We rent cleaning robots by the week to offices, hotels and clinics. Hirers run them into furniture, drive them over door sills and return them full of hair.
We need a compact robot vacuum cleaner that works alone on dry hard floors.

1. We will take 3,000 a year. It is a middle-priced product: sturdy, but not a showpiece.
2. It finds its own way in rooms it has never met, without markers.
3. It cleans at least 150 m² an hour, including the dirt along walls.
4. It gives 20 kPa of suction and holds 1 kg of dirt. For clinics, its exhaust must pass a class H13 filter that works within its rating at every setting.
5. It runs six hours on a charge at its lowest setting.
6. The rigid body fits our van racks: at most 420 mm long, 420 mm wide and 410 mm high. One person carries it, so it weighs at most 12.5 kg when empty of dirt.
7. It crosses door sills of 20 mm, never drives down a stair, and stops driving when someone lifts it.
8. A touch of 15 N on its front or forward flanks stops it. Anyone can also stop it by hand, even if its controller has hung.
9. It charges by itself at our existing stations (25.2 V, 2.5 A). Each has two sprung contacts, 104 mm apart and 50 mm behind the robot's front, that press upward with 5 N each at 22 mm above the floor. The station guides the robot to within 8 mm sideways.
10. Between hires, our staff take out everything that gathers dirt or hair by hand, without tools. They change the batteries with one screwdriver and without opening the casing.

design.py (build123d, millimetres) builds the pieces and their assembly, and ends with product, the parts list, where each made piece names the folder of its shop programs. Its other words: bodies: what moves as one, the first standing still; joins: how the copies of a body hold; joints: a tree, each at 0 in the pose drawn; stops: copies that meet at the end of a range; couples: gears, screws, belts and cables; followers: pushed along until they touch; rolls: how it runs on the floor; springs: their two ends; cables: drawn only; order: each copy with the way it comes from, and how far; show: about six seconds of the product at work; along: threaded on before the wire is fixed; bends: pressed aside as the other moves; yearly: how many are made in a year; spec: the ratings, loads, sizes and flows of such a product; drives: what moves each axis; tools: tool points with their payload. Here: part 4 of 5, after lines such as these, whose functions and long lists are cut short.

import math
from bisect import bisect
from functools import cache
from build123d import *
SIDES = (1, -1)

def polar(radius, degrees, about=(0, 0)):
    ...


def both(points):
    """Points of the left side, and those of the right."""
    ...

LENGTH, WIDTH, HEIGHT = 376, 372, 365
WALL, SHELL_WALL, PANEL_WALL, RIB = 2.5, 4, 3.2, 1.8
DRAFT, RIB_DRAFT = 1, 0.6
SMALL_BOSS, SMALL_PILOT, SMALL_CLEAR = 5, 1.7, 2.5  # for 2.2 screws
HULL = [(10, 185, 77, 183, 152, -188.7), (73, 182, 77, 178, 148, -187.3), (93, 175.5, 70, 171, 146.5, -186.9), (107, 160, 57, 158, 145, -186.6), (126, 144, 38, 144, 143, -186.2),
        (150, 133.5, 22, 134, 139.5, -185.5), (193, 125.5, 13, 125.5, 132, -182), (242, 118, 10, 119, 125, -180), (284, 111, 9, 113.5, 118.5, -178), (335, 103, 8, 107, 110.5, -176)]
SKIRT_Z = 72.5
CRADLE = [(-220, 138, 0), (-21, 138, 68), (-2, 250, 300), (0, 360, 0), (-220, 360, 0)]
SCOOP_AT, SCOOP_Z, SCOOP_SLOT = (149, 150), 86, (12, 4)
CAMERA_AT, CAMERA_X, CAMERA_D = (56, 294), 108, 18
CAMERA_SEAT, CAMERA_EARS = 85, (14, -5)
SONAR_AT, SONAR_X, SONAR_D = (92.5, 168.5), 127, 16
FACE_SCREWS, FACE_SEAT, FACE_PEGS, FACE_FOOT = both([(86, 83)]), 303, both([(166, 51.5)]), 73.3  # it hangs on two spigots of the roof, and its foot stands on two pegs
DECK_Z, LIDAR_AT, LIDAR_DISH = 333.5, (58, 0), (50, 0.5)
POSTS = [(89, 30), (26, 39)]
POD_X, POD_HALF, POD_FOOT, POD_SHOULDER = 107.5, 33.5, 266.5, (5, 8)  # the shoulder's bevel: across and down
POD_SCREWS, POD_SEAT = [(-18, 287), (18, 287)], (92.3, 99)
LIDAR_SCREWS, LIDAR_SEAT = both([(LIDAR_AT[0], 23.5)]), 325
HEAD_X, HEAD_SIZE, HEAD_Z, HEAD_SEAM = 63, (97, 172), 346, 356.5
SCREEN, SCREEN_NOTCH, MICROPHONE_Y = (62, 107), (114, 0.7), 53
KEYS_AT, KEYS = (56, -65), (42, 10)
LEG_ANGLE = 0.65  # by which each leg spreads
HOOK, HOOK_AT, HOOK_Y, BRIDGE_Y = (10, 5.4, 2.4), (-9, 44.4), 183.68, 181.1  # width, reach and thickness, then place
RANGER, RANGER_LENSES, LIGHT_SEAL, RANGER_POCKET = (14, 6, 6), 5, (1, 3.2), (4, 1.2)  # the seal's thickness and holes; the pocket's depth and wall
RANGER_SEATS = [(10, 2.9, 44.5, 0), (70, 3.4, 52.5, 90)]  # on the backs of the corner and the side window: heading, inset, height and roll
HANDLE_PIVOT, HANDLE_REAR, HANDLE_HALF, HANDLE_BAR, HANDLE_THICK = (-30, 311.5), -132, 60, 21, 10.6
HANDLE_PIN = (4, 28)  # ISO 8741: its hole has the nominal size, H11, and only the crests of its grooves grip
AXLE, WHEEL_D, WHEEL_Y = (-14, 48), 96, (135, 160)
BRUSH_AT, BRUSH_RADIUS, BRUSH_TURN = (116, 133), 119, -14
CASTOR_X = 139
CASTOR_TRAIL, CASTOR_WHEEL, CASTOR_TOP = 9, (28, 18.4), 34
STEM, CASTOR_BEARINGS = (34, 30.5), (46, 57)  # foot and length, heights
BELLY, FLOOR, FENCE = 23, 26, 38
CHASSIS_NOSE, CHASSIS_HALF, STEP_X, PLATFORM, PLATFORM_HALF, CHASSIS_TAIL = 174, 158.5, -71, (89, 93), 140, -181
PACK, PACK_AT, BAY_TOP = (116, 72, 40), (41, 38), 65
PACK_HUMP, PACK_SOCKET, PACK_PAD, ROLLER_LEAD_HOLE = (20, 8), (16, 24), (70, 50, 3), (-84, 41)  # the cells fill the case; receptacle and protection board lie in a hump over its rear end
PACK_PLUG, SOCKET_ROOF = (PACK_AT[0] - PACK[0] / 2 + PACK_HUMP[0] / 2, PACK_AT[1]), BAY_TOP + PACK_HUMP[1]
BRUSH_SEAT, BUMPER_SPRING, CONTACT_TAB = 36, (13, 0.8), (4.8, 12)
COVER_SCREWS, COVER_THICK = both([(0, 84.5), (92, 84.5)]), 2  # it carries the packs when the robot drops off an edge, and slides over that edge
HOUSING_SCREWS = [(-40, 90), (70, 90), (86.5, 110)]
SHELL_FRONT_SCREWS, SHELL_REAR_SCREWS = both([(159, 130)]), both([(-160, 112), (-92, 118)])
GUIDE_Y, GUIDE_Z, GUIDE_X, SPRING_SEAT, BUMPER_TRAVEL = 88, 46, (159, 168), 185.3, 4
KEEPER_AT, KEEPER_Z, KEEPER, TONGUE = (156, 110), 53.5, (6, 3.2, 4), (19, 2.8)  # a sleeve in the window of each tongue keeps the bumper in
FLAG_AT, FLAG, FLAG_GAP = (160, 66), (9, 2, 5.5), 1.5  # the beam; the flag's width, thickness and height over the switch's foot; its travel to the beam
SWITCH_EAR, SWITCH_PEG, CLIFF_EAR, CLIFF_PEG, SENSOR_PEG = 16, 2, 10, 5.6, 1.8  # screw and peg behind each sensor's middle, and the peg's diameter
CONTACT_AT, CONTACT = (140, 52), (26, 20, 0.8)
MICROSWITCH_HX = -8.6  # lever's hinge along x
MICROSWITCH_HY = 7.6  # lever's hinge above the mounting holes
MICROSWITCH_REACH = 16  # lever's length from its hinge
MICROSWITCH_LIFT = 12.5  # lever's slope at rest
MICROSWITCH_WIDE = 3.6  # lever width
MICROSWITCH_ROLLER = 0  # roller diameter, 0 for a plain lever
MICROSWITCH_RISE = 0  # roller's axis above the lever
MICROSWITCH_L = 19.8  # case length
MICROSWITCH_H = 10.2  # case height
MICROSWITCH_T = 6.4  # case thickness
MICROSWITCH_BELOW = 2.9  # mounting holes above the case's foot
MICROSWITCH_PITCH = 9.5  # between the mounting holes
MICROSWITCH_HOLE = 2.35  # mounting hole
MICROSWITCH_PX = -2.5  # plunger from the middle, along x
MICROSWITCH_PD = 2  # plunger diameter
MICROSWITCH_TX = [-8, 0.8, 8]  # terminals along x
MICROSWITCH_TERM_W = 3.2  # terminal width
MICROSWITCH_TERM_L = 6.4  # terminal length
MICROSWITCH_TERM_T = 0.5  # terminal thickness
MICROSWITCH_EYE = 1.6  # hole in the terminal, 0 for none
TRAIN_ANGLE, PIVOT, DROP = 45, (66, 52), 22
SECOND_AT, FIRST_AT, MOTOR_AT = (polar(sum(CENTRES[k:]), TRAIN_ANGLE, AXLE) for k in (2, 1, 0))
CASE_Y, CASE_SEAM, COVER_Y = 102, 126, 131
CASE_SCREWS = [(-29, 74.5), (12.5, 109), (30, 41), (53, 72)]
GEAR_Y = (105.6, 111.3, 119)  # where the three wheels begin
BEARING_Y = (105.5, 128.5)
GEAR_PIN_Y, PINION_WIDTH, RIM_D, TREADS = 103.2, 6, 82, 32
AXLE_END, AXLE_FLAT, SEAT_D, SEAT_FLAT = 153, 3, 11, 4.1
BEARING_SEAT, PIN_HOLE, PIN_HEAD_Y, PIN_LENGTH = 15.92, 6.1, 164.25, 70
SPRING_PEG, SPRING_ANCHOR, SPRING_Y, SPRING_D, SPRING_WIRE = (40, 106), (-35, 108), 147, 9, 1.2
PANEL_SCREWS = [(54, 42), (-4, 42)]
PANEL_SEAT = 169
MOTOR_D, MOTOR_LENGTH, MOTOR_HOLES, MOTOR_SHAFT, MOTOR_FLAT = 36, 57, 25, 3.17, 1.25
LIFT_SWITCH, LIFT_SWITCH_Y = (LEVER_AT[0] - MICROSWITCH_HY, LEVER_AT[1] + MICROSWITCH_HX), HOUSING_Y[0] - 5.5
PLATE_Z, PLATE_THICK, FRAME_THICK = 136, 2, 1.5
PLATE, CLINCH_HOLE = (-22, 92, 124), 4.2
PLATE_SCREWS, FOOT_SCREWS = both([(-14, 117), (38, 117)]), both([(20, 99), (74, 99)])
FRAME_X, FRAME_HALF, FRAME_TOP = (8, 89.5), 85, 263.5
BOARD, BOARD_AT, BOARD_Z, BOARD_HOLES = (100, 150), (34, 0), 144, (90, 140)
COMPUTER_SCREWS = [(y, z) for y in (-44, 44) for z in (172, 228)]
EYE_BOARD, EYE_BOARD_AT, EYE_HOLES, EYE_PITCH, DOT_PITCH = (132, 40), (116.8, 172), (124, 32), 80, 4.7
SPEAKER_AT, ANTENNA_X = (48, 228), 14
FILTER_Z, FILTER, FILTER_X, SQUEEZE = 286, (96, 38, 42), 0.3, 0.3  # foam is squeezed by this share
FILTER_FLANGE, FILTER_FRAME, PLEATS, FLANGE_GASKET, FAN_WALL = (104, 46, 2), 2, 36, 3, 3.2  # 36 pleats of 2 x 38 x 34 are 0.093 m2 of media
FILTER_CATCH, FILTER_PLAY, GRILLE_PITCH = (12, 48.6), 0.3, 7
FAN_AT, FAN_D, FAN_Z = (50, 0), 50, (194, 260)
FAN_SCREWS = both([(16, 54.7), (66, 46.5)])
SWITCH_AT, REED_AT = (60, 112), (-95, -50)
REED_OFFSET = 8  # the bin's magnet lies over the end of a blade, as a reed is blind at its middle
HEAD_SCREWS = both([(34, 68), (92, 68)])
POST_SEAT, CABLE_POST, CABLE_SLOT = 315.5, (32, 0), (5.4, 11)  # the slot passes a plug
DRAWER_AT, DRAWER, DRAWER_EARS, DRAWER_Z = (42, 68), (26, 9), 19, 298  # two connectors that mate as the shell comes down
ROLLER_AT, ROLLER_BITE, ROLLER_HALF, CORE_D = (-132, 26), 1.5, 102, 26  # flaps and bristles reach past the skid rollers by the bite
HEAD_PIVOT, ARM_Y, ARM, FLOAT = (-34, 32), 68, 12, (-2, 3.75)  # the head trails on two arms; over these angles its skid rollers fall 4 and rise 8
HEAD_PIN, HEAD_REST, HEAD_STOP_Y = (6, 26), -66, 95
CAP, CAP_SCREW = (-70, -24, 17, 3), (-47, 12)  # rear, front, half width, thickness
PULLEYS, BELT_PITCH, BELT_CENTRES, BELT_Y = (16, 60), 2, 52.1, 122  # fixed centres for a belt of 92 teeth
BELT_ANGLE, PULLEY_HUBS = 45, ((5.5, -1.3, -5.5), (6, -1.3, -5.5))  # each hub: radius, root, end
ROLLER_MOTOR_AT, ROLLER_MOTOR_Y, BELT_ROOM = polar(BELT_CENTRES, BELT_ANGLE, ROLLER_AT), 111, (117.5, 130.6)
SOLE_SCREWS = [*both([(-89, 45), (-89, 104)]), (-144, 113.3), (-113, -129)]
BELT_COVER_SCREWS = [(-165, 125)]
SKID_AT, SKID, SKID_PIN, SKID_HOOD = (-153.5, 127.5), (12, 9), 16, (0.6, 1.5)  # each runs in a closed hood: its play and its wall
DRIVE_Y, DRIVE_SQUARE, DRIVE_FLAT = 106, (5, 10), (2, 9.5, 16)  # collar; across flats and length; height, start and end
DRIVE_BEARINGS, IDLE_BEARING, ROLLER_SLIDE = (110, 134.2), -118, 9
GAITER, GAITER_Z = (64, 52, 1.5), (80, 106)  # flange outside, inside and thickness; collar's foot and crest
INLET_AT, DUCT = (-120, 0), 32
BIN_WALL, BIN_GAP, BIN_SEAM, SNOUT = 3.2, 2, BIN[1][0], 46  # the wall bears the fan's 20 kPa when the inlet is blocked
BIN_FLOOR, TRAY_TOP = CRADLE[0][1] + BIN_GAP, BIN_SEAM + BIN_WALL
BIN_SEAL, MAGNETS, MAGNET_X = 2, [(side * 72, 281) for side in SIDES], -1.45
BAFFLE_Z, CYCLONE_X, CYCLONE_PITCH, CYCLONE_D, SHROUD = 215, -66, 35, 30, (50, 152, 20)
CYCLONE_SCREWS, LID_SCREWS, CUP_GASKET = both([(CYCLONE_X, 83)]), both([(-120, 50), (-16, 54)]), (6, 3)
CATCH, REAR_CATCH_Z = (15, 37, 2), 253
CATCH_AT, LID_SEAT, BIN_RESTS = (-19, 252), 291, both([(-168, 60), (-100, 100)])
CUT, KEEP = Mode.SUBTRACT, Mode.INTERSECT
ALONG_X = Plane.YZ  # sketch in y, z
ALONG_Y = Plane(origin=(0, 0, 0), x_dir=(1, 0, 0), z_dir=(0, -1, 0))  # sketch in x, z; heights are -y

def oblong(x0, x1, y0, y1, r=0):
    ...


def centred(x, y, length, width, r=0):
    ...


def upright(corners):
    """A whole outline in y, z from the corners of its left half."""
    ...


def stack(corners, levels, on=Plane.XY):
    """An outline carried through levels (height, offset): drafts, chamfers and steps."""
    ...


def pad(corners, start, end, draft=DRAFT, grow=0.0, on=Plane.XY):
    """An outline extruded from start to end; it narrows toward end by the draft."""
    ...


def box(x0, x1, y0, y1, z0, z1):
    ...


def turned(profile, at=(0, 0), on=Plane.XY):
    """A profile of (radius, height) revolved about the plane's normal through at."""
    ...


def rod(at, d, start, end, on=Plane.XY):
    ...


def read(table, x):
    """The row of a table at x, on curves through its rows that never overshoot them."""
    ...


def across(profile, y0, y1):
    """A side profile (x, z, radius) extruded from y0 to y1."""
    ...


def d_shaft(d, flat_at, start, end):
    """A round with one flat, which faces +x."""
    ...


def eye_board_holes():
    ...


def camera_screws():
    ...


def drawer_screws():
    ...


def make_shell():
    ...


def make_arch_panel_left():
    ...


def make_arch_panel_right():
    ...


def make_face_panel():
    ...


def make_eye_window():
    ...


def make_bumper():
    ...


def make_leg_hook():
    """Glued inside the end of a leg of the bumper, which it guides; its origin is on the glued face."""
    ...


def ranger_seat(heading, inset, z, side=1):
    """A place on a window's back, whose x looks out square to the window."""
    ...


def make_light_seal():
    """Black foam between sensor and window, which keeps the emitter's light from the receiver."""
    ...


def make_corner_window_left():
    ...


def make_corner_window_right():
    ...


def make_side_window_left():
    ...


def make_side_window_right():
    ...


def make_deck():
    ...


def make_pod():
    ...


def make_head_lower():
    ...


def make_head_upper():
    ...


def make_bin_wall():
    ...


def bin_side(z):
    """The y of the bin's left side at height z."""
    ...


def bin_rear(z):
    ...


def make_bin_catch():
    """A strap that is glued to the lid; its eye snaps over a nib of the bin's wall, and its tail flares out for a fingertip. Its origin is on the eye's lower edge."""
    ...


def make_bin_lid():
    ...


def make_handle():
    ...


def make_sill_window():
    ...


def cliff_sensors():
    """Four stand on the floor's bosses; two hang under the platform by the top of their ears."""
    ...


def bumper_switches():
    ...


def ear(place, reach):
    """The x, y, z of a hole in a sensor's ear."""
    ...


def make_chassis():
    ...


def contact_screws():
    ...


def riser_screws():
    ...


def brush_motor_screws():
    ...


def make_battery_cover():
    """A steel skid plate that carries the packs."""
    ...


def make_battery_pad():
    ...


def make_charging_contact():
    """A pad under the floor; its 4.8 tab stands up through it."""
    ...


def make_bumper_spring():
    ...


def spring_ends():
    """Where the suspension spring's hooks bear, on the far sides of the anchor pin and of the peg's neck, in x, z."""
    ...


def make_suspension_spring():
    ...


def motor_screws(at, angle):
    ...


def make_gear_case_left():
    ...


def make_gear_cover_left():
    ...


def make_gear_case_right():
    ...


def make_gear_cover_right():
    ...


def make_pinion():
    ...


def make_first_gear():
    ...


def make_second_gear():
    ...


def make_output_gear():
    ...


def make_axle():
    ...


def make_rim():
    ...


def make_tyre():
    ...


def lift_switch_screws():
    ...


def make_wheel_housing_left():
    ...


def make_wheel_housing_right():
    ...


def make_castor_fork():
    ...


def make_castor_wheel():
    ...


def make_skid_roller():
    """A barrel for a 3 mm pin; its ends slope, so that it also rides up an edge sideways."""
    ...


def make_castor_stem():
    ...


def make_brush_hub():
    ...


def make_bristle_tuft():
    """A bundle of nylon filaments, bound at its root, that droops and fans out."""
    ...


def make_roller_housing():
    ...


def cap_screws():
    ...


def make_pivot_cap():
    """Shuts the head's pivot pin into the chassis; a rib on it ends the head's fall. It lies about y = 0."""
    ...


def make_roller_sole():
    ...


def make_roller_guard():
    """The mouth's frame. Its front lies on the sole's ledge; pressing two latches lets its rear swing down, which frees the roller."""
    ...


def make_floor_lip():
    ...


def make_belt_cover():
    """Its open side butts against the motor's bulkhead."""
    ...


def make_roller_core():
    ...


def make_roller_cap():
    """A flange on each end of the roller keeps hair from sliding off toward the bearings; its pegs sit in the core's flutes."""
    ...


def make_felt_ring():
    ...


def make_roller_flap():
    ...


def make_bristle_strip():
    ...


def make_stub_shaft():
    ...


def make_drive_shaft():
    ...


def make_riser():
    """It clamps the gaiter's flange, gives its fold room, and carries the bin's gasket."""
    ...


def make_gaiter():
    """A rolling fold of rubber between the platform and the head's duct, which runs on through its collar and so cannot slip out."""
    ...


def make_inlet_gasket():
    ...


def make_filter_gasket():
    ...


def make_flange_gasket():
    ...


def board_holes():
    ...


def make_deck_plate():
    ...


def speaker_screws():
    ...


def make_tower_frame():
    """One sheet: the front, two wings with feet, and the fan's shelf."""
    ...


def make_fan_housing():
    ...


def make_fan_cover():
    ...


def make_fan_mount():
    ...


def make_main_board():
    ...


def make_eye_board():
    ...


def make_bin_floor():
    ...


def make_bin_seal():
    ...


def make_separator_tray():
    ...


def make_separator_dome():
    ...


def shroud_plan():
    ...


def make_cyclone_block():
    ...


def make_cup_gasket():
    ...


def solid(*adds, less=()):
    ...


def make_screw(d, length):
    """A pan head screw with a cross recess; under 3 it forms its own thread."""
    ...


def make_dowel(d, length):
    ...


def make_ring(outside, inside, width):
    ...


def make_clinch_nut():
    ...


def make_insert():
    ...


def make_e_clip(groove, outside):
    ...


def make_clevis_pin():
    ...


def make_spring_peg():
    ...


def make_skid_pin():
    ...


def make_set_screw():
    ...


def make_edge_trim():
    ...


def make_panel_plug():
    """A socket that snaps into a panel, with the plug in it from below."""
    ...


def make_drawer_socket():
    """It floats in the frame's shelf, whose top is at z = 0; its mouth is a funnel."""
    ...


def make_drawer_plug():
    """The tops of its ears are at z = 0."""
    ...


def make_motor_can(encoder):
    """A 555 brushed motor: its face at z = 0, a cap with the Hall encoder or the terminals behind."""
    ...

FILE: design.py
def make_armature():
    r, end = MOTOR_SHAFT / 2, -MOTOR_LENGTH
    return solid(turned([(0, end + 2.2), (r, end + 2.2), (r, end + 8.2), (4, end + 8.2), (4, end + 16), (11.5, end + 16), (11.5, -8.2), (r, -8.2), (r, 17), (0, 17)]), less=[box(MOTOR_FLAT, 2, -2, 2, 2.8, 18)])


def make_brush_motor():
    room = turned([(0, -12), (5, -12), (5, -4), (2.52, -4), (2.52, 3), (0, 3)])
    return solid(turned([(0, -54), (3, -54), (3, -52), (12.2, -52), (12.2, -21), (12.5, -21), (12.5, 0), (3.5, 0), (3.5, 2.5), (0, 2.5)]), less=[room, *(rod((0, way * 8.5), 3, -5, 1) for way in SIDES)])


def make_brush_spindle():
    return solid(rod((0, 0), 9.6, -11.9, -4.1), rod((0, 0), 5, -5, 6), d_shaft(5, 2, 6, 16), less=[rod((0, 0), 3, 9, 17)])


def pitch_radius(count):
    return count * BELT_PITCH / math.pi / 2


def make_pulley(count, shaft, hub):
    r, (radius, root, end) = pitch_radius(count) - 0.25, hub
    flange = r + 1.3
    return solid(turned([(0, -1.3), (flange, -1.3), (flange, -0.3), (r, -0.3), (r, 6.3), (flange, 6.3), (flange, 7.3), (0, 7.3)]), rod((0, 0), 2 * radius, root, end),
                 less=[rod((0, 0), shaft + 0.02, -7, 13), rod((0, (root + end) / 2), 3, 0, 7, ALONG_X)])


def make_belt():
    small, large = (pitch_radius(count) - 0.25 for count in PULLEYS)
    with BuildPart() as belt:
        with BuildSketch():
            for grow, mode in ((1.1, Mode.ADD), (0, CUT)):
                lean = math.degrees(math.acos((large - small) / BELT_CENTRES))
                a, b = (lambda turn: polar(large + grow, turn)), (lambda turn: polar(small + grow, turn, (BELT_CENTRES, 0)))
                add(Face(Wire([Edge.make_three_point_arc(a(lean), a(180), a(-lean)), Edge.make_line(a(-lean), b(-lean)), Edge.make_three_point_arc(b(-lean), b(0), b(lean)), Edge.make_line(b(lean), a(lean))])), mode=mode)
        extrude(amount=6, dir=(0, 0, 1))
    return belt.part


def make_fan_stator():
    r, high = FAN_D / 2, FAN_Z[1] - FAN_Z[0]
    shroud = turned([(r - 4, 0), (r, 0), (r, high), (11, high), (11, high - 3), (r - 2, high - 12), (r - 2, 3)])
    motor = turned([(0, 2), (14, 2), (14, 40), (19, 44), (19, 48), (2.05, 48), (2.05, 36), (6, 36), (6, 14), (0, 14)])
    return solid(shroud, motor, *(Rot(0, 0, 60 * k) * box(13, r - 1, -0.6, 0.6, 22, 44) for k in range(6)))


def make_fan_impeller():
    blades = [Rot(0, 0, 40 * k) * pad([(4, 50, 0), (19.5, 50, 0), (19.5, 54, 0), (8.5, 62, 0), (4, 62, 0)], 2.6, 3.4, 0, on=ALONG_Y) for k in range(9)]
    return solid(turned([(0, 14.2), (5.5, 14.2), (5.5, 35.8), (2, 35.8), (2, 48.6), (20, 48.6), (20, 50.5), (9, 53), (5.6, 58), (5.6, 62.5), (0, 64)]), *blades)


def make_filter():
    """Pleated media in a flanged frame, with a ribbon loop to pull it out by; the air passes along z."""
    (width, height, depth), inside = FILTER, [size - 2 * FILTER_FRAME for size in FILTER[:2]]
    frame = [pad(centred(0, 0, *FILTER_FLANGE[:2], 3), 0, FILTER_FLANGE[2], 0), stack(centred(0, 0, width, height, 3), [(1, 0), (depth - 1, 0), (depth, -1)])]
    grooves = [rod((side * FILTER_CATCH[1], FILTER_CATCH[0] - FILTER_X), 2.9, -height, height, ALONG_Y) for side in SIDES]
    pleats = [pad(centred(inside[0] * ((k + 0.5) / PLEATS - 0.5), 0, 0.6, inside[1] + 1), 3, depth - 1, 0) for k in range(PLEATS)]
    loop = box(-6, 6, -height / 2 + 1, height / 2 - 1, 0, 0.6), box(-6, 6, -11, 11, -3, 0.6)
    return solid(solid(*frame, less=[pad(centred(0, 0, *inside, 1), -1, depth + 1, 0)]), *pleats, solid(*loop, less=[box(-7, 7, -10.4, 10.4, -2.4, 1)]), less=grooves)


def make_mesh():
    band = lambda grow: pad(shroud_plan(), BAFFLE_Z + 9, BIN_SEAM - 0.5, RIB_DRAFT, grow)
    return solid(band(0.25), less=[band(-0.05)])


def make_pack():
    """Twelve cells lie across it in two layers, 110.4 x 65 x 36.8. A ribbon tab, sunk in its foot under the plug, draws it out."""
    x, top = PACK_PLUG[0] - PACK_AT[0], PACK[2] + PACK_HUMP[1]
    case = solid(pad(centred(0, 0, *PACK[:2], 4), 0, PACK[2], 0), pad(centred(x, 0, PACK_HUMP[0], PACK[1], 4), PACK[2], top, 0),
                 less=[pad(centred(x, 0, 8.4, 20.4, 1), top - 8, top + 1, 0), box(x - 4, x + 46, -8, 8, -1, 0.8)])
    return solid(case, box(x - 3, x + 43, -6, 6, 0.2, 0.6), box(x - 3, x + 6, -6, 6, 0.5, 1))


def make_pack_socket():
    """Its flange lies under the bay's roof at z = 0 and two barbs over it; the shrouded blades hang into the pack."""
    length, width = PACK_SOCKET
    barbs = pad(upright([(width / 2 + 0.6, WALL + 0.05, 0), (width / 2 - 0.3, WALL + 2.5, 0)]), -3, 3, 0, on=ALONG_X)
    return solid(pad(centred(0, 0, length, width, 1), 0, 6, 0, -0.2), pad(centred(0, 0, length + 4, width + 4, 2), -1.5, 0, 0), stack(centred(0, 0, 8, 20, 1.5), [(-1, 0), (-8, 0), (-9.5, -1)]), barbs)


def make_lidar_base():
    ears = [pad(centred(0, y, 8, 9, 3), LIDAR_SEAT - 2, LIDAR_SEAT, 0) for _, y in LIDAR_SCREWS]
    room = turned([(0, 322), (8, 322), (8, 328), (4.05, 328), (4.05, 332), (0, 332)])
    return solid(pad(centred(0, 0, 38.6, 38.6, 5), 310.5, 331, 0), *ears, less=[room, *(rod((0, y), SMALL_CLEAR, 320, 326) for _, y in LIDAR_SCREWS)])


def make_lidar_turret():
    return solid(turned([(0, 322.1), (7.8, 322.1), (7.8, 327.9), (4, 327.9), (4, 331.3), (17.6, 331.3), (17.6, 344.5), (17, 345.2), (0, 345.2)]), less=[rod((y, 339), 6, 15.5, 19, ALONG_X) for y in (-4, 4)])


def make_camera():
    long, (y, z) = CAMERA_X - CAMERA_SEAT, CAMERA_EARS
    barrel = turned([(0, 0), (8, 0), (8, long + 0.4), (6, long + 0.4), (5, long - 0.8), (3, long - 0.2), (0, long + 0.1)])
    return solid(barrel, pad(oblong(-y - 4, y + 4, z - 5, 9, 2), -2, 0, 0), less=[rod((way * y, z), SMALL_CLEAR, -3, 1) for way in SIDES])


def make_sonar():
    return solid(turned([(0, -12), (SONAR_D / 2, -12), (SONAR_D / 2, -0.5), (SONAR_D / 2 - 0.5, 0), (0, 0)]))


def make_laser():
    return solid(across([(100, 302.7, 0), (POD_X + 4.2, 302.7, 0), (POD_X + 16.8, 315.3, 0), (100, 315.3, 0)], -20, 20) & pad(oblong(-6.9, 6.9, 302.7, 315.3, 1), 99, 130, 0, on=ALONG_X))


def make_screen():
    top = HEIGHT - 2.6
    return solid(pad(centred(HEAD_X + 1, 0, SCREEN[0] + 8, SCREEN[1] + 8, 1), top - 5, top, 0), pad(centred(HEAD_X + 1, 0, *SCREEN, 1.5), top, top + 0.8, 0, -0.1))


def make_keypad():
    keys = [pad(centred(KEYS_AT[0] + x, KEYS_AT[1], length, 6, 2.5), HEIGHT - 0.3, HEIGHT, 0) for x, length in ((-6, 24), (13, 9))]
    return solid(pad(centred(*KEYS_AT, *KEYS, 4), HEIGHT - 0.8, HEIGHT - 0.3, 0), *keys)


def make_computer():
    fins = [box(y - 0.8, y + 0.8, 172, 228, 9, 18) for y in range(-36, 37, 6)]
    return solid(pad(oblong(-50, 50, 165, 235, 3), 0, 10, 0), *fins, less=[rod(at, 3, -1, 6) for at in COMPUTER_SCREWS])


def make_speaker():
    return solid(turned([(0, 0), (20, 0), (20, 4), (12, 10), (12, 15), (0, 15)]), pad(centred(0, 0, 56, 10, 4), 0, 1.5, 0), less=[turned([(0, -0.1), (17, -0.1), (5, 5), (0, 4)]), *(rod((way * 24, 0), 3.4, -1, 2) for way in SIDES)])


def make_ranger():
    """It looks along z from its face."""
    return solid(pad(centred(0, 0, *RANGER[:2]), -RANGER[2], 0, 0), less=[rod((way * RANGER_LENSES / 2, 0), 2.5, -0.5, 1) for way in SIDES])


def make_cliff_sensor():
    return solid(pad(centred(0, 0, 8, 12, 1), -8.5, 3, 0), pad(oblong(-13, -3, -3, 3, 1), 0, 2, 0), less=[rod((-CLIFF_EAR, 0), SMALL_CLEAR, -1, 3), rod((-CLIFF_PEG, 0), SENSOR_PEG + 0.1, -1, 3), *(rod((0, y), 4, -9, -7.5) for y in (-3, 3))])


def make_bumper_switch():
    """Its fork lies level and is open to both sides; the beam runs up through its origin."""
    holes = [rod((-SWITCH_EAR, 0), SMALL_CLEAR, -1, 3), rod((-SWITCH_PEG, 0), SENSOR_PEG + 0.1, -1, 2)]
    return solid(box(-SWITCH_EAR - 3, 2, -3, 3, 0, 2), box(-10, 2, -3, 3, 0, 2 * FLAG[2]), less=[box(-6, 3, -4, 4, FLAG[2] - 2, FLAG[2] + 2), *holes])


def make_microswitch_case():
    top = MICROSWITCH_H - MICROSWITCH_BELOW
    with BuildPart() as case:
        with Locations((0, top - MICROSWITCH_H / 2, MICROSWITCH_T / 2)):
            Box(MICROSWITCH_L, MICROSWITCH_H, MICROSWITCH_T)
        chamfer(case.edges().filter_by(Axis.Z), 0.4)
        with Locations((-MICROSWITCH_PITCH / 2, 0, MICROSWITCH_T / 2), (MICROSWITCH_PITCH / 2, 0, MICROSWITCH_T / 2)):
            Cylinder(MICROSWITCH_HOLE / 2, MICROSWITCH_T, mode=Mode.SUBTRACT)
        with Locations((MICROSWITCH_PX, top - 1.4, MICROSWITCH_T / 2)):
            Box(MICROSWITCH_PD + 0.9, 2.8, MICROSWITCH_PD + 0.1, mode=Mode.SUBTRACT)  # the plunger's guide
        with Locations((MICROSWITCH_HX, MICROSWITCH_HY, MICROSWITCH_T / 2)):
            Cylinder(0.65, MICROSWITCH_WIDE + 0.2, mode=Mode.SUBTRACT)  # groove for the lever's hinge
        with BuildSketch(Plane.XY.offset(MICROSWITCH_T - 1.2)):
            with Locations((0, top - MICROSWITCH_H / 2)):
                Rectangle(MICROSWITCH_L, MICROSWITCH_H)
                Rectangle(MICROSWITCH_L - 0.4, MICROSWITCH_H - 0.4, mode=Mode.SUBTRACT)
        extrude(amount=0.15, mode=Mode.SUBTRACT)  # joint of case and cover
    return case.part


def make_microswitch_lever():
    under = (MICROSWITCH_PX - MICROSWITCH_HX) * math.tan(math.radians(MICROSWITCH_LIFT)) + MICROSWITCH_HY  # the lever's height over the plunger
    foot = MICROSWITCH_H - MICROSWITCH_BELOW - 1
    with BuildPart() as lever:
        with Locations(Location((MICROSWITCH_HX, MICROSWITCH_HY, MICROSWITCH_T / 2), (0, 0, MICROSWITCH_LIFT))):
            Cylinder(0.6, MICROSWITCH_WIDE)  # rolled end, the hinge
            with Locations((MICROSWITCH_REACH / 2, 0, 0)):
                Box(MICROSWITCH_REACH, 0.3, MICROSWITCH_WIDE)
            if MICROSWITCH_ROLLER:
                with Locations((MICROSWITCH_REACH, MICROSWITCH_RISE / 2 + 0.3, MICROSWITCH_WIDE / 2 - 0.15), (MICROSWITCH_REACH, MICROSWITCH_RISE / 2 + 0.3, 0.15 - MICROSWITCH_WIDE / 2)):
                    Box(2, MICROSWITCH_RISE + 0.9, 0.3)  # ears
                with Locations((MICROSWITCH_REACH, MICROSWITCH_RISE, 0)):
                    Cylinder(MICROSWITCH_ROLLER / 2, MICROSWITCH_WIDE - 0.6)
                    Cylinder(0.6, MICROSWITCH_WIDE + 0.4)
        with Locations(Location((MICROSWITCH_PX, (under - 0.1 + foot) / 2, MICROSWITCH_T / 2), (90, 0, 0))):
            Cylinder(MICROSWITCH_PD / 2, under - 0.1 - foot)  # the plunger, which follows the lever
    return lever.part


def make_microswitch_terminals():
    with BuildPart() as tabs:
        with Locations(*[(x, -MICROSWITCH_BELOW - MICROSWITCH_TERM_L / 2, MICROSWITCH_T / 2) for x in MICROSWITCH_TX]):
            Box(MICROSWITCH_TERM_T, MICROSWITCH_TERM_L, MICROSWITCH_TERM_W)
        if MICROSWITCH_EYE:
            with Locations(*[Location((x, -MICROSWITCH_BELOW - MICROSWITCH_TERM_L + 2.2, MICROSWITCH_T / 2), (0, 90, 0)) for x in MICROSWITCH_TX]):
                Cylinder(MICROSWITCH_EYE / 2, 2, mode=Mode.SUBTRACT)
    return tabs.part


def make_rocker_switch():
    return solid(box(-10.5, 10.5, -7.5, 7.5, 0, 2), box(-9.5, 9.5, -6.35, 6.35, -11, 0), across([(-8.3, 2, 0), (8.3, 2, 0), (8.3, 5, 0), (0, 3, 0), (-8.3, 3, 0)], -5, 5), *(box(x - 0.4, x + 0.4, -2.4, 2.4, -17, -11) for x in (-3.5, 3.5)))


def make_reed_switch():
    return solid(pad(centred(0, 0, 23, 14, 1), 0, 6, 0))


def make_magnet(thick):
    return solid(rod((0, 0), 10, 0, thick))


def make_antenna():
    return solid(box(-6, 6, -22, 22, 0, 0.6))


# ---------------------------------------------------------------- assembly
UP, DOWN, AHEAD, BACK = (0, 0, 1), (0, 0, -1), (1, 0, 0), (-1, 0, 0)
NAMES = {1: "left", -1: "right"}


def facing(point, way, x_dir=None):
    """A place at point whose z runs along way."""
    return Location(Plane(origin=point, x_dir=x_dir or ((0, 1, 0) if way[0] else (1, 0, 0)), z_dir=way))


def level(points, z, way):
    return [facing((*at[:2], z), way) for at in points]


def frontal(points, x, way):
    return [facing((x, *at), way) for at in points]


def lateral(points, y, outward=1, sides=SIDES, heading=TRAIN_ANGLE + 180):
    """Places at points (x, z) on both sides, whose z runs outward or inward."""
    return [facing((x, side * y, z), (0, side * outward, 0), (polar(1, heading)[0], 0, polar(1, heading)[1])) for side in sides for x, z in points]


def brush_places(z, way=UP):
    return [Pos(BRUSH_AT[0], side * BRUSH_AT[1], z) * Rot(0, 0, side * BRUSH_TURN) * facing((0, 0, 0), way) for side in SIDES]


def spring_places():
    (ax, az), (bx, bz) = spring_ends()
    return [facing((ax, side * SPRING_Y, az), (bx - ax, 0, bz - az)) for side in SIDES]


def rangers(back):
    """Places behind the bumper's four windows, whose z looks out."""
    return [ranger_seat(*seat, side) * facing((-back, 0, 0), AHEAD) * Rot(0, 0, roll) for side in SIDES for *seat, roll in RANGER_SEATS]


def scoop_rangers():
    return [Pos(SCOOP_AT[0], side * SCOOP_AT[1], SCOOP_Z - WALL) * Rot(0, 0, side * 45) * Pos(-WALL, 0) * Rot(0, -3, 0) * facing((-0.02, 0, 9.4), AHEAD) for side in SIDES]


def sensor_screw_places():
    standing = [place * Pos(-CLIFF_EAR, 0, 2) for place in cliff_sensors()[:4]] + [place * Pos(-SWITCH_EAR, 0, 2) for place in bumper_switches()]
    return standing + [facing(ear(place, CLIFF_EAR), DOWN) for place in cliff_sensors()[4:]]


def catch_places():
    x, z = CATCH_AT
    return [facing((x, side * bin_side(z), z), (0, side, bin_side(0) - bin_side(1)), (-side, 0, 0)) for side in SIDES] + [facing((bin_rear(REAR_CATCH_Z - 0.3), 0, REAR_CATCH_Z - 0.3), (-1, 0, bin_rear(1) - bin_rear(0)), (0, -1, 0))]


def set_screw_places():
    """On the flats of the roller motor's shaft and of the roller's."""
    pulleys = lateral([ROLLER_MOTOR_AT, ROLLER_AT], BELT_Y, sides=(1,), heading=BELT_ANGLE)
    return [place * facing((flat_at + 4, 0, (root + end) / 2), AHEAD) for place, flat_at, (_, root, end) in zip(pulleys, (MOTOR_FLAT, DRIVE_FLAT[0]), PULLEY_HUBS)]


def switch_place():
    y, z = SWITCH_AT
    lean = math.degrees(math.atan2(read(HULL, z + 8)[4] - read(HULL, z - 8)[4], 16))
    return Pos(read(HULL, z)[4] - 0.02, y, z) * Rot(0, lean, 0) * facing((0, 0, 0), BACK)


if __name__ == "__main__":
    here, roller = Location(), lateral([ROLLER_AT], 0, sides=(1,), heading=BELT_ANGLE)[0]
    screw, longer_screw, long_screw, small_screw, long_small_screw, machine_screw = (make_screw(*size) for size in ((2.9, 9.5), (2.9, 13), (2.9, 38), (2.2, 6.5), (2.2, 9.5), (3, 6)))
    large_rings, small_rings = (make_ring(16, 11, 5), make_ring(10.6, 8, 5)), (make_ring(13, 8, 4), make_ring(7.6, 5, 4))
    axle_bearings = [place for side in SIDES for y in BEARING_Y for place in lateral([AXLE], y, sides=(side,))]
    castor_bearings = [Pos(CASTOR_X, 0, z) for z in CASTOR_BEARINGS]

    belt_line, keepers = dict(sides=(1,), heading=BELT_ANGLE), both([KEEPER_AT])
    roller_bearings = [lateral([ROLLER_AT], y, **belt_line)[0] for y in (*DRIVE_BEARINGS, IDLE_BEARING - 4)]
    lift_switches = [facing((LIFT_SWITCH[0], side * LIFT_SWITCH_Y + MICROSWITCH_T / 2, LIFT_SWITCH[1]), (0, -1, 0), DOWN) for side in SIDES]
    copies = lambda piece, places: [place * piece for place in places]
    assembly = Compound(children=[
        here * make_chassis(),  # Chassis-1
        here * make_shell(),  # Shell-1
        here * make_arch_panel_left(),  # Arch panel left-1
        here * make_arch_panel_right(),  # Arch panel right-1
        here * make_face_panel(),  # Face-1
        here * make_eye_window(),  # Eye window-1
        here * make_sill_window(),  # Sill window-1
        here * make_pod(),  # Laser pod-1
        here * make_deck(),  # Lidar deck-1
        here * make_head_lower(),  # Head lower-1
        here * make_head_upper(),  # Head upper-1
        *copies(screw, level(SHELL_FRONT_SCREWS, SKIRT_Z - WALL, DOWN) + level(SHELL_REAR_SCREWS, PLATFORM[1] + 9 + WALL, UP)),  # Shell screw
        *copies(screw, lateral(PANEL_SCREWS, PANEL_SEAT + WALL)),  # Panel screw
        *copies(screw, level(FACE_SCREWS, FACE_SEAT - WALL - 0.05, DOWN)),  # Face screw
        *copies(make_screw(2.2, 13), frontal(POD_SCREWS, POD_SEAT[0], BACK)),  # Pod screw
        *copies(long_screw, level(both(POSTS), POST_SEAT, DOWN)),  # Post screw
        *copies(long_small_screw, level(HEAD_SCREWS, HEAD_Z + 3.8, DOWN)),  # Head screw
        here * make_bumper(),  # Bumper-1
        here * make_corner_window_left(),  # Corner window left-1
        here * make_corner_window_right(),  # Corner window right-1
        here * make_side_window_left(),  # Side window left-1
        here * make_side_window_right(),  # Side window right-1
        *copies(make_leg_hook(), [place * Rot(0, LEG_ANGLE, 0) for place in lateral([HOOK_AT], HOOK_Y, heading=0)]),  # Leg hook
        *copies(make_bumper_spring(), frontal([(side * GUIDE_Y, GUIDE_Z) for side in SIDES], GUIDE_X[1], AHEAD)),  # Bumper spring
        *copies(make_ring(*KEEPER), level(keepers, KEEPER_Z, UP)),  # Bumper sleeve
        *copies(longer_screw, level(keepers, KEEPER_Z + KEEPER[2], UP)),  # Bumper screw
        here * make_wheel_housing_left(),  # Wheel housing left-1
        here * make_wheel_housing_right(),  # Wheel housing right-1
        here * make_gear_case_left(),  # Gear case left-1
        here * make_gear_case_right(),  # Gear case right-1
        here * make_gear_cover_left(),  # Gear cover left-1
        here * make_gear_cover_right(),  # Gear cover right-1
        *copies(make_motor_can(True), lateral([MOTOR_AT], CASE_Y)),  # Wheel motor
        *copies(make_armature(), lateral([MOTOR_AT], CASE_Y)),  # Wheel motor rotor
        *copies(machine_screw, lateral(motor_screws(MOTOR_AT, TRAIN_ANGLE + 90), CASE_Y + 3)),  # Wheel motor screw
        *copies(make_pinion(), lateral([MOTOR_AT], GEAR_Y[0] - 0.5)),  # Pinion
        *copies(make_first_gear(), lateral([FIRST_AT], GEAR_Y[0])),  # First gear
        *copies(make_second_gear(), lateral([SECOND_AT], GEAR_Y[1])),  # Second gear
        *copies(make_output_gear(), lateral([AXLE], GEAR_Y[2])),  # Output gear
        *copies(make_dowel(3, 24), lateral([FIRST_AT], GEAR_PIN_Y)),  # First gear pin
        *copies(make_dowel(3, 28), lateral([SECOND_AT], GEAR_PIN_Y)),  # Second gear pin
        *copies(make_axle(), lateral([AXLE], BEARING_Y[0])),  # Axle
        *copies(large_rings[0], axle_bearings),  # Axle bearing outer ring
        *copies(large_rings[1], axle_bearings),  # Axle bearing inner ring
        *copies(longer_screw, lateral(CASE_SCREWS, COVER_Y)),  # Gear case screw
        *copies(make_rim(), lateral([AXLE], WHEEL_Y[0])),  # Rim
        *copies(make_tyre(), lateral([AXLE], WHEEL_Y[0])),  # Tyre
        *copies(make_screw(3, 10), lateral([AXLE], AXLE_END + 3)),  # Wheel screw
        *copies(make_clevis_pin(), lateral([PIVOT, SPRING_ANCHOR], PIN_HEAD_Y)),  # Housing pin
        *copies(make_e_clip(5, 11), lateral([PIVOT, SPRING_ANCHOR], PIN_HEAD_Y - PIN_LENGTH + 1.72)),  # Pin clip
        *copies(make_spring_peg(), lateral([SPRING_PEG], COVER_Y - 0.8)),  # Spring peg
        *copies(make_suspension_spring(), spring_places()),  # Suspension spring
        *copies(make_microswitch_case(), lift_switches),  # Lift switch
        *copies(make_microswitch_terminals(), lift_switches),  # Lift switch terminals
        *copies(make_microswitch_lever(), lift_switches),  # Lift switch lever
        *copies(make_screw(2.2, 13), lateral(lift_switch_screws(), LIFT_SWITCH_Y - MICROSWITCH_T / 2, -1)),  # Lift switch screw
        *copies(screw, level(both(HOUSING_SCREWS), BELLY, DOWN)),  # Wheel module screw
        Pos(CASTOR_X, 0) * make_castor_fork(),  # Castor fork-1
        Pos(CASTOR_X, 0, STEM[0]) * make_castor_stem(),  # Castor stem-1
        *copies(large_rings[0], castor_bearings),  # Castor bearing outer ring
        *copies(large_rings[1], castor_bearings),  # Castor bearing inner ring
        Pos(CASTOR_X, 0, CASTOR_BEARINGS[0] + 5) * make_ring(10, 8.2, CASTOR_BEARINGS[1] - CASTOR_BEARINGS[0] - 5),  # Castor spacer-1
        Pos(CASTOR_X, 0, CASTOR_BEARINGS[1] + 5.12) * make_e_clip(6, 12),  # Castor clip-1
        facing((CASTOR_X - CASTOR_TRAIL, 0, CASTOR_WHEEL[0] / 2), (0, 1, 0)) * make_castor_wheel(),  # Castor wheel-1
        facing((CASTOR_X - CASTOR_TRAIL, -14, CASTOR_WHEEL[0] / 2), (0, 1, 0)) * make_dowel(3, 28),  # Castor pin-1
        *copies(make_brush_motor(), level(both([BRUSH_AT]), BRUSH_SEAT, DOWN)),  # Brush motor
        *copies(make_brush_spindle(), brush_places(BRUSH_SEAT, DOWN)),  # Brush spindle
        *copies(machine_screw, level(brush_motor_screws(), BRUSH_SEAT - 3, DOWN)),  # Brush motor screw
        *copies(make_brush_hub(), brush_places(0)),  # Brush hub
        *copies(make_bristle_tuft(), [place * Rot(0, 0, 120 * k) for place in brush_places(0) for k in range(3)]),  # Bristle tuft
        *copies(make_screw(3, 8), brush_places(17.5, DOWN)),  # Brush screw
        here * make_roller_housing(),  # Roller housing-1
        here * make_roller_sole(),  # Roller sole-1
        here * make_roller_guard(),  # Roller guard-1
        ALONG_Y.location * make_floor_lip(),  # Floor lip-1
        here * make_belt_cover(),  # Belt cover-1
        roller * make_roller_core(),  # Roller core-1
        *copies(make_roller_flap(), [roller * Rot(0, 0, turn) for turn in (90, 270)]),  # Roller flap
        *copies(make_bristle_strip(), [roller * Rot(0, 0, turn) for turn in (0, 180)]),  # Bristle strip
        *copies(make_roller_cap(), lateral([ROLLER_AT], ROLLER_HALF, heading=BELT_ANGLE)),  # Roller cap
        *copies(make_felt_ring(), lateral([ROLLER_AT], DRIVE_BEARINGS[0], -1, (1,)) + lateral([ROLLER_AT], -IDLE_BEARING, -1, (-1,))),  # Felt ring
        lateral([ROLLER_AT], ROLLER_HALF, sides=(-1,))[0] * make_stub_shaft(),  # Stub shaft-1
        lateral([ROLLER_AT], DRIVE_Y, **belt_line)[0] * make_drive_shaft(),  # Drive shaft-1
        lateral([ROLLER_AT], DRIVE_BEARINGS[0] + 4, **belt_line)[0] * make_ring(7, 5.2, 2.5),  # Pulley spacer-1
        *copies(small_rings[0], roller_bearings),  # Roller bearing outer ring
        *copies(small_rings[1], roller_bearings),  # Roller bearing inner ring
        lateral([ROLLER_MOTOR_AT], ROLLER_MOTOR_Y, sides=(1,), heading=0)[0] * make_motor_can(False),  # Roller motor-1
        lateral([ROLLER_MOTOR_AT], ROLLER_MOTOR_Y, **belt_line)[0] * make_armature(),  # Roller motor rotor-1
        *copies(make_ring(7, 3.2, 0.5), lateral(motor_screws(ROLLER_MOTOR_AT, 90), ROLLER_MOTOR_Y + 3, **belt_line)),  # Roller motor washer
        *copies(make_screw(3, 8), lateral(motor_screws(ROLLER_MOTOR_AT, 90), ROLLER_MOTOR_Y + 3.5, **belt_line)),  # Roller motor screw
        lateral([ROLLER_MOTOR_AT], BELT_Y, **belt_line)[0] * make_pulley(PULLEYS[0], MOTOR_SHAFT, PULLEY_HUBS[0]),  # Motor pulley-1
        lateral([ROLLER_AT], BELT_Y, **belt_line)[0] * make_pulley(PULLEYS[1], 5, PULLEY_HUBS[1]),  # Roller pulley-1
        *copies(make_set_screw(), set_screw_places()),  # Pulley set screw
        Pos(*ROLLER_LEAD_HOLE, PLATFORM[1]) * make_panel_plug(),  # Roller plug-1
        lateral([ROLLER_AT], BELT_Y, **belt_line)[0] * make_belt(),  # Roller belt-1
        *copies(make_skid_roller(), lateral([(SKID_AT[0], SKID[0] / 2)], SKID_AT[1])),  # Skid roller
        *copies(make_skid_pin(), lateral([(SKID_AT[0], SKID[0] / 2)], SKID_AT[1] - SKID_PIN / 2)),  # Skid pin
        *copies(screw, level(SOLE_SCREWS, ROLLER_AT[1] - WALL, DOWN)),  # Sole screw
        *copies(screw, level(BELT_COVER_SCREWS, ROLLER_AT[1], DOWN)),  # Belt cover screw
        *copies(make_dowel(*HEAD_PIN), lateral([HEAD_PIVOT], ARM_Y - HEAD_PIN[1] / 2)),  # Head pin
        *copies(make_pivot_cap(), level(both([(0, ARM_Y)]), 0, UP)),  # Pivot cap
        *copies(make_screw(3, 8), level(cap_screws(), BELLY - CAP[3], DOWN)),  # Cap screw
        *copies(make_insert(), level(cap_screws(), BELLY, DOWN)),  # Cap insert
        here * make_riser(),  # Riser-1
        Pos(*INLET_AT) * make_gaiter(),  # Gaiter-1
        Pos(*INLET_AT, BIN_FLOOR - 3) * make_inlet_gasket(),  # Inlet gasket-1
        *copies(longer_screw, level(riser_screws(), PLATFORM[1] + 0.8 * GAITER[2] + WALL, UP)),  # Riser screw
        *copies(make_pack(), level(both([PACK_AT]), BELLY, UP)),  # Battery pack
        *copies(make_pack_socket(), level(both([PACK_PLUG]), SOCKET_ROOF, UP)),  # Battery socket
        *copies(make_battery_pad(), level(both([(PACK_AT[0] + 12, PACK_AT[1])]), BAY_TOP - PACK_PAD[2], UP)),  # Battery pad
        here * make_battery_cover(),  # Battery cover-1
        *copies(make_screw(3, 8), level(COVER_SCREWS, BELLY - COVER_THICK, DOWN)),  # Battery cover screw
        *copies(make_insert(), level(COVER_SCREWS, BELLY, DOWN)),  # Cover insert
        *copies(make_charging_contact(), level(both([CONTACT_AT]), BELLY - CONTACT[2], UP)),  # Charging contact
        *copies(screw, level(contact_screws(), BELLY - CONTACT[2], DOWN)),  # Contact screw
        switch_place() * make_rocker_switch(),  # Main switch-1
        here * make_deck_plate(),  # Deck plate-1
        here * make_tower_frame(),  # Tower frame-1
        *copies(make_drawer_socket(), level(both([DRAWER_AT]), FRAME_TOP, UP)),  # Shell socket
        *copies(make_drawer_plug(), level(both([DRAWER_AT]), DRAWER_Z, UP)),  # Shell plug
        *copies(screw, level(drawer_screws(), DRAWER_Z - 2, DOWN)),  # Plug screw
        *copies(make_edge_trim(), [Pos(PLATE[0], 0, PLATE_Z) * Rot(0, 0, 180), Pos(PLATE[1], 0, PLATE_Z)]),  # Edge trim
        *copies(screw, level(PLATE_SCREWS, PLATE_Z + PLATE_THICK, UP)),  # Plate screw
        *copies(make_clinch_nut(), level(FOOT_SCREWS, PLATE_Z, DOWN) + lateral(speaker_screws(), FRAME_HALF - FRAME_THICK, -1, (-1,))),  # Clinch nut
        *copies(make_screw(3, 8), level(FOOT_SCREWS, PLATE_Z + PLATE_THICK + FRAME_THICK, UP)),  # Frame screw
        *copies(make_ring(CLINCH_HOLE, 3, BOARD_Z - PLATE_Z), level(board_holes(), PLATE_Z, UP)),  # Standoff
        Pos(*BOARD_AT, BOARD_Z) * make_main_board(),  # Main board-1
        *copies(machine_screw, level(board_holes(), BOARD_Z + 1.6, UP)),  # Main board screw
        facing((EYE_BOARD_AT[0], 0, EYE_BOARD_AT[1]), AHEAD) * make_eye_board(),  # Eye board-1
        *copies(small_screw, frontal(eye_board_holes(), EYE_BOARD_AT[0], BACK)),  # Eye board screw
        facing((FRAME_X[1], 0, 0), AHEAD) * make_computer(),  # Computer-1
        *copies(machine_screw, frontal(COMPUTER_SCREWS, FRAME_X[1] - FRAME_THICK, BACK)),  # Computer screw
        lateral([SPEAKER_AT], FRAME_HALF, 1, (-1,), 0)[0] * make_speaker(),  # Speaker-1
        *copies(machine_screw, lateral(speaker_screws(), FRAME_HALF + 1.5, 1, (-1,))),  # Speaker screw
        here * make_fan_housing(),  # Fan housing-1
        here * make_fan_cover(),  # Fan cover-1
        *copies(make_fan_mount(), [facing((*FAN_AT, FAN_Z[0]), UP), facing((*FAN_AT, FAN_Z[1]), DOWN)]),  # Fan mount
        Pos(*FAN_AT, FAN_Z[0]) * make_fan_stator(),  # Fan motor-1
        Pos(*FAN_AT, FAN_Z[0]) * make_fan_impeller(),  # Fan impeller-1
        *copies(screw, level(FAN_SCREWS, FILTER_Z + 3, UP) + level(FAN_SCREWS, FRAME_TOP - FRAME_THICK, DOWN)),  # Fan screw
        facing((FILTER_X, 0, FILTER_Z), AHEAD) * make_filter(),  # Filter-1
        facing((FILTER_X, 0, FILTER_Z), BACK) * make_filter_gasket(),  # Filter gasket-1
        facing((FILTER_X + FILTER_FLANGE[2], 0, FILTER_Z), AHEAD) * make_flange_gasket(),  # Flange gasket-1
        Pos(ANTENNA_X, 0, FILTER_Z + FILTER[1] / 2 + FILTER_PLAY + FAN_WALL) * make_antenna(),  # Antenna-1
        Pos(*LIDAR_AT) * make_lidar_base(),  # Lidar-1
        Pos(*LIDAR_AT) * make_lidar_turret(),  # Lidar turret-1
        *copies(small_screw, level(LIDAR_SCREWS, LIDAR_SEAT - 2, DOWN)),  # Lidar screw
        here * make_screen(),  # Touchscreen-1
        here * make_keypad(),  # Keypad-1
        here * make_laser(),  # Line laser-1
        *copies(make_camera(), frontal([(side * CAMERA_AT[0], CAMERA_AT[1]) for side in SIDES], CAMERA_SEAT, AHEAD)),  # Camera
        *copies(small_screw, frontal(camera_screws(), CAMERA_SEAT - 2, BACK)),  # Camera screw
        *copies(make_sonar(), frontal([(side * SONAR_AT[0], SONAR_AT[1]) for side in SIDES], SONAR_X, AHEAD)),  # Sonar
        *copies(make_ranger(), rangers(LIGHT_SEAL[0] * (1 - SQUEEZE)) + scoop_rangers()),  # Distance sensor
        *copies(make_light_seal(), rangers(LIGHT_SEAL[0])),  # Light seal
        *copies(make_cliff_sensor(), cliff_sensors()),  # Cliff sensor
        *copies(make_bumper_switch(), bumper_switches()),  # Bumper switch
        *copies(small_screw, sensor_screw_places()),  # Sensor screw
        facing((*REED_AT, CRADLE[0][1] - SHELL_WALL), DOWN) * make_reed_switch(),  # Bin switch-1
        facing((REED_AT[0] - REED_OFFSET, REED_AT[1], BIN_FLOOR), DOWN) * make_magnet(1.5),  # Bin magnet-1
        *copies(make_magnet(3), frontal(MAGNETS, MAGNET_X, AHEAD) + frontal(MAGNETS, MAGNET_X - 0.02, BACK)),  # Holding magnet
        Pos(0, 0, BIN_SEAM - BIN_SEAL) * make_bin_seal(),  # Bin seal-1
        here * make_bin_wall(),  # Bin wall-1
        here * make_bin_floor(),  # Bin floor-1
        here * make_bin_lid(),  # Bin lid-1
        *copies(make_bin_catch(), catch_places()),  # Bin catch
        here * make_handle(),  # Handle-1
        *copies(make_dowel(*HANDLE_PIN), lateral([HANDLE_PIVOT], HANDLE_HALF - HANDLE_BAR)),  # Handle pin
        here * make_separator_tray(),  # Separator tray-1
        here * make_separator_dome(),  # Separator dome-1
        here * make_cyclone_block(),  # Cyclone block-1
        here * make_mesh(),  # Mesh-1
        Pos(CYCLONE_X, 0, BAFFLE_Z - CUP_GASKET[1]) * make_cup_gasket(),  # Cup gasket-1
        *copies(screw, level(CYCLONE_SCREWS, TRAY_TOP, UP) + level(LID_SCREWS, LID_SEAT - WALL, DOWN)),  # Separator screw
    ])


# ---------------------------------------------------------------- product
def some(piece, *numbers):
    return [f"{piece}-{n}" for n in numbers or (1,)]


def first(piece, count):
    return some(piece, *range(1, count + 1))


def of_side(piece, side, count=1):
    """The copies of a piece on the left (1) or right (-1), where each side has count."""
    return some(piece, *(k + 1 + count * (side < 0) for k in range(count)))


def made(material, finish, *names, **more):
    return {name: {"folder": name.lower().replace(" ", "_"), "material": material, "finish": finish, **more} for name in names}


def bought(what, *names, **more):
    return {name: {"bought": what, **more} for name in names}


def tapped(d, pitch, *spans):
    return [{"male": False, "d": d, "pitch": pitch, "from": a, "to": b} for a, b in spans]


def put(copies, way=None, travel=40, **more):
    return {"put": [copies] if isinstance(copies, str) else copies, **({"from": way, "travel": travel} if way else {}), **more}


def group(name, *steps):
    return {"group": name, "steps": list(steps)}


def hinge(name, on, at, axis, **more):
    return {"name": name, "type": "hinge", "on": on, "moves": name, "at": at, "axis": axis, **more}


def roller_bearing(number):
    return [f"Roller bearing {ring} ring-{number}" for ring in ("outer", "inner")]


WHITE, BLACK, GREY, DARK, SMOKED, NATURAL = "#f1efec plastic", "#1c1c1e plastic", "#85868a plastic", "#4a4b4f plastic", "#0c0c10 plastic", "#e8e4d8 plastic"
WHEEL_MOTOR = "brushed DC motor 555, 24 V 20 W, 4400 rpm, 0.03 N m, with Hall encoder and suppression capacitors"
ROLLER_MOTOR = "brushed DC motor 555, 24 V 25 W, 4800 rpm, 0.045 N m, with suppression capacitors"
BRUSH_MOTOR = "spur gear motor 25 mm, 24 V 3 W, 45:1, 150 rpm, 0.15 N m, with suppression capacitors and felt seal"
FAN = "brushless suction motor with impeller, 50 mm, 21.6 V 150 W, 70000 rpm, 20 kPa, with driver"
LIDAR = "360 degree lidar scanner with motor and encoder, 5 V 1 W, 25 m"
PLATED = {"material": "steel", "finish": "zinc steel"}
LIFT_SWITCH_UNIT = "subminiature microswitch with lever, 20 x 10, 5 A, solder"
HUB_THREADS = [tapped(3, 0.5, ([radius, 0, (root + end) / 2], [1, 0, (root + end) / 2])) for radius, root, end in PULLEY_HUBS]
MOTOR_THREADS = tapped(3, 0.5, *(([0, way * MOTOR_HOLES / 2, 0], [0, way * MOTOR_HOLES / 2, -5]) for way in SIDES))

PIECES = {
    **made("PC-ABS", BLACK, "Chassis"),
    **made("ABS", WHITE, "Shell", "Arch panel left", "Arch panel right", "Laser pod", "Lidar deck", "Head lower", "Head upper"),
    **made("PC", WHITE, "Handle"), **made("PC", GREY, "Leg hook"),
    **made("ABS", "#b9bbc2 paint", "Face"),
    **made("ABS", GREY, "Bumper", "Separator tray", "Separator dome", "Cyclone block"),
    **made("PA6-GF30", GREY, "Rim"),
    **made("ABS", DARK, "Bin floor"),
    **made("PC", SMOKED, "Eye window", "Corner window left", "Corner window right", "Side window left", "Side window right"),
    **made("PC", "#6e7074 plastic", "Sill window"),
    **made("PC", "clear", "Bin wall", "Bin lid", "Bin catch"),
    **made("ABS", BLACK, "Roller housing", "Roller sole", "Roller guard", "Roller cap", "Pivot cap", "Belt cover", "Riser", "Fan housing", "Fan cover"),
    **made("PA6-GF30", BLACK, "Wheel housing left", "Wheel housing right", "Gear case left", "Gear case right", "Gear cover left", "Gear cover right", "Castor fork"),
    **made("acetal (POM)", NATURAL, "First gear", "Output gear"),
    **made("PA6", NATURAL, "Second gear"),
    **made("acetal (POM)", BLACK, "Castor wheel", "Skid roller"),
    **made("PA6", BLACK, "Brush hub"),
    **made("brass C360", "brass", "Pinion"),
    **made("stainless steel 303", "stainless steel", "Axle", threads=tapped(3, 0.5, ([0, 0, AXLE_END - BEARING_Y[0]], [0, 0, AXLE_END - BEARING_Y[0] - 10]))),
    **made("stainless steel 303", "stainless steel", "Castor stem", "Stub shaft", "Drive shaft"),
    **made("spring steel", "steel", "Suspension spring", "Bumper spring"),
    **made("rubber NR", "black rubber", "Tyre", "Fan mount", "Gaiter"),
    **made("TPU", "#d8742a plastic", "Roller flap", "Floor lip"),
    **made("aluminium 6063-T6", "aluminium", "Roller core"),
    **made("foam", "black foam", "Inlet gasket", "Filter gasket", "Flange gasket", "Light seal", "Bin seal", "Cup gasket", "Battery pad"),  # a soft grade, 10 kPa at 30 %
    **made("felt", "grey felt", "Felt ring"),
    **made("galvanised steel DX51D", "zinc steel", "Deck plate", "Tower frame", "Battery cover"),
    **made("phosphor bronze", "nickel", "Charging contact"),
    **made("FR4", "green", "Main board", "Eye board"),
    **bought("TAPPING 2.9x9.5", "Shell screw", "Panel screw", "Face screw", "Plug screw", "Wheel module screw", "Sole screw", "Belt cover screw", "Contact screw", "Plate screw", "Fan screw", "Separator screw"),
    **bought("TAPPING 2.9x13", "Gear case screw", "Riser screw", "Bumper screw"),
    **bought("TAPPING 2.9x38", "Post screw"),
    **bought("TAPPING 2.2x6.5", "Eye board screw", "Camera screw", "Sensor screw", "Lidar screw"),
    **bought("TAPPING 2.2x9.5", "Head screw"),
    **bought("TAPPING 2.2x13", "Pod screw", "Lift switch screw"),
    # The M3 screws are ordered with a nylon locking patch, which the standard's name leaves out
    **bought("ISO4026 M3x4", "Pulley set screw"),
    **bought("ISO7045 M3x6", "Wheel motor screw", "Brush motor screw", "Main board screw", "Computer screw", "Speaker screw"),
    **bought("ISO7045 M3x8", "Brush screw", "Frame screw", "Cap screw", "Roller motor screw", "Battery cover screw"),
    **bought("ISO7089 M3", "Roller motor washer"),  # captive on its screw
    **bought("ISO7045 M3x10", "Wheel screw"),
    **bought("spacer sleeve 3.2 x 6 x 4", "Bumper sleeve", **PLATED), **bought("spacer sleeve 5.2 x 7 x 2.5", "Pulley spacer", **PLATED), **bought("spacer sleeve 8.2 x 10 x 6", "Castor spacer", **PLATED),
    **bought("ISO2338 3x24", "First gear pin"), **bought("ISO2338 3x28", "Second gear pin", "Castor pin"), **bought("ISO2338 6x26", "Head pin"),
    **bought("grooved pin ISO 8741, 4 x 28", "Handle pin", **PLATED),
    **bought("pin 3 x 16, knurled at one end", "Skid pin", **PLATED), **bought("grooved pin with neck DIN 1469, 4 x 20", "Spring peg", **PLATED), **bought("clevis pin 6 x 70 with head and clip groove", "Housing pin", **PLATED),
    **bought("BEARING 688", "Axle bearing outer ring", "Axle bearing inner ring", "Castor bearing outer ring", "Castor bearing inner ring"),
    **bought("BEARING 695", "Roller bearing outer ring", "Roller bearing inner ring"),
    **bought("DIN6799 6", "Castor clip"), **bought("DIN6799 5", "Pin clip"), **bought("CLINCH M3", "Clinch nut"), **bought("STANDOFF M3x8", "Standoff"), **bought("INSERT M3x6", "Cap insert", "Cover insert"),
    **bought(WHEEL_MOTOR, "Wheel motor", grams=175, finish="zinc steel", threads=MOTOR_THREADS), **bought(WHEEL_MOTOR, "Wheel motor rotor", grams=75, finish="copper"),
    **bought(ROLLER_MOTOR, "Roller motor", grams=160, finish="zinc steel", threads=MOTOR_THREADS), **bought(ROLLER_MOTOR, "Roller motor rotor", grams=75, finish="copper"),
    **bought(BRUSH_MOTOR, "Brush motor", grams=88, finish="zinc steel", threads=tapped(3, 0.5, *(([0, way * 8.5, 0], [0, way * 8.5, -5]) for way in SIDES))),
    **bought(BRUSH_MOTOR, "Brush spindle", grams=7, finish="steel", threads=tapped(3, 0.5, ([0, 0, 16], [0, 0, 9]))),
    **bought(FAN, "Fan motor", grams=165, finish=DARK), **bought(FAN, "Fan impeller", grams=30, finish="aluminium"),
    **bought(LIDAR, "Lidar", grams=32, finish=BLACK), **bought(LIDAR, "Lidar turret", grams=15, finish=SMOKED),
    **bought("timing pulley GT2, 16 teeth, 6 mm belt, bore 3.17", "Motor pulley", material="aluminium", finish="aluminium", threads=HUB_THREADS[0]),
    **bought("timing pulley GT2, 60 teeth, 6 mm belt, bore 5", "Roller pulley", material="aluminium", finish="aluminium", threads=HUB_THREADS[1]),
    **bought("timing belt GT2, 6 wide, 184 long", "Roller belt", material="rubber", finish="black rubber"),
    **bought("nylon bristle tuft, 0.2 filaments, bound root", "Bristle tuft", material="PA6", finish=BLACK, flexible=True, grams=1),
    **bought("nylon strip brush, 0.2 filaments, 204 long, T back", "Bristle strip", material="PA6", finish=BLACK, grams=9),
    **bought("lithium-ion battery pack 6S2P 18650, 21.6 V 7 Ah 151 Wh, with protection board, thermistor, fuse and blade receptacle in a terminal hump, and ribbon pull tab", "Battery pack", grams=790, finish="#2b5fa8 plastic"),
    **bought("H13 pleated filter cartridge 96 x 38 x 42, 0.09 m2, flanged, washable, with pull loop", "Filter", grams=45, finish="white plastic"),
    **bought("woven stainless mesh band, 0.3 openings", "Mesh", material="stainless steel 304", finish="stainless steel", grams=14),
    **bought("5 inch LCD touchscreen, 5 V 1.5 W", "Touchscreen", grams=95, finish="#050506 plastic"),
    **bought("membrane keypad, start and stop keys", "Keypad", grams=2, finish=GREY),
    **bought("ARM computer module with heat sink, Wi-Fi and gyro, 5 V 8 W", "Computer", grams=160, finish="black anodised aluminium", threads=tapped(3, 0.5, *(([*at, 0], [*at, 6]) for at in COMPUTER_SCREWS))),

    **bought("camera module with wide-angle lens, 5 V 0.8 W", "Camera", grams=14, finish=SMOKED),
    **bought("cross-line laser module, class 1, 5 V 0.3 W", "Line laser", grams=8, finish=SMOKED),
    **bought("ultrasonic distance sensor 16 mm, 5 V", "Sonar", grams=6, finish=BLACK),
    **bought("time-of-flight distance sensor, 3.3 V, I2C", "Distance sensor", grams=2, finish=BLACK),
    **bought("infrared cliff sensor, 3.3 V", "Cliff sensor", grams=3, finish=BLACK),
    **bought("slotted optical switch, 3.3 V", "Bumper switch", grams=2, finish=BLACK),
    **bought(LIFT_SWITCH_UNIT, "Lift switch", material="pbt", grams=1.3, finish=BLACK), **bought(LIFT_SWITCH_UNIT, "Lift switch terminals", material="brass", grams=0.28, finish="silver-plated"),
    **bought(LIFT_SWITCH_UNIT, "Lift switch lever", material="stainless steel 301", grams=0.15, finish="stainless steel"),
    **bought("snap-in panel socket with keyed plug, 2 pins, 5 A", "Roller plug", grams=2, finish=NATURAL),
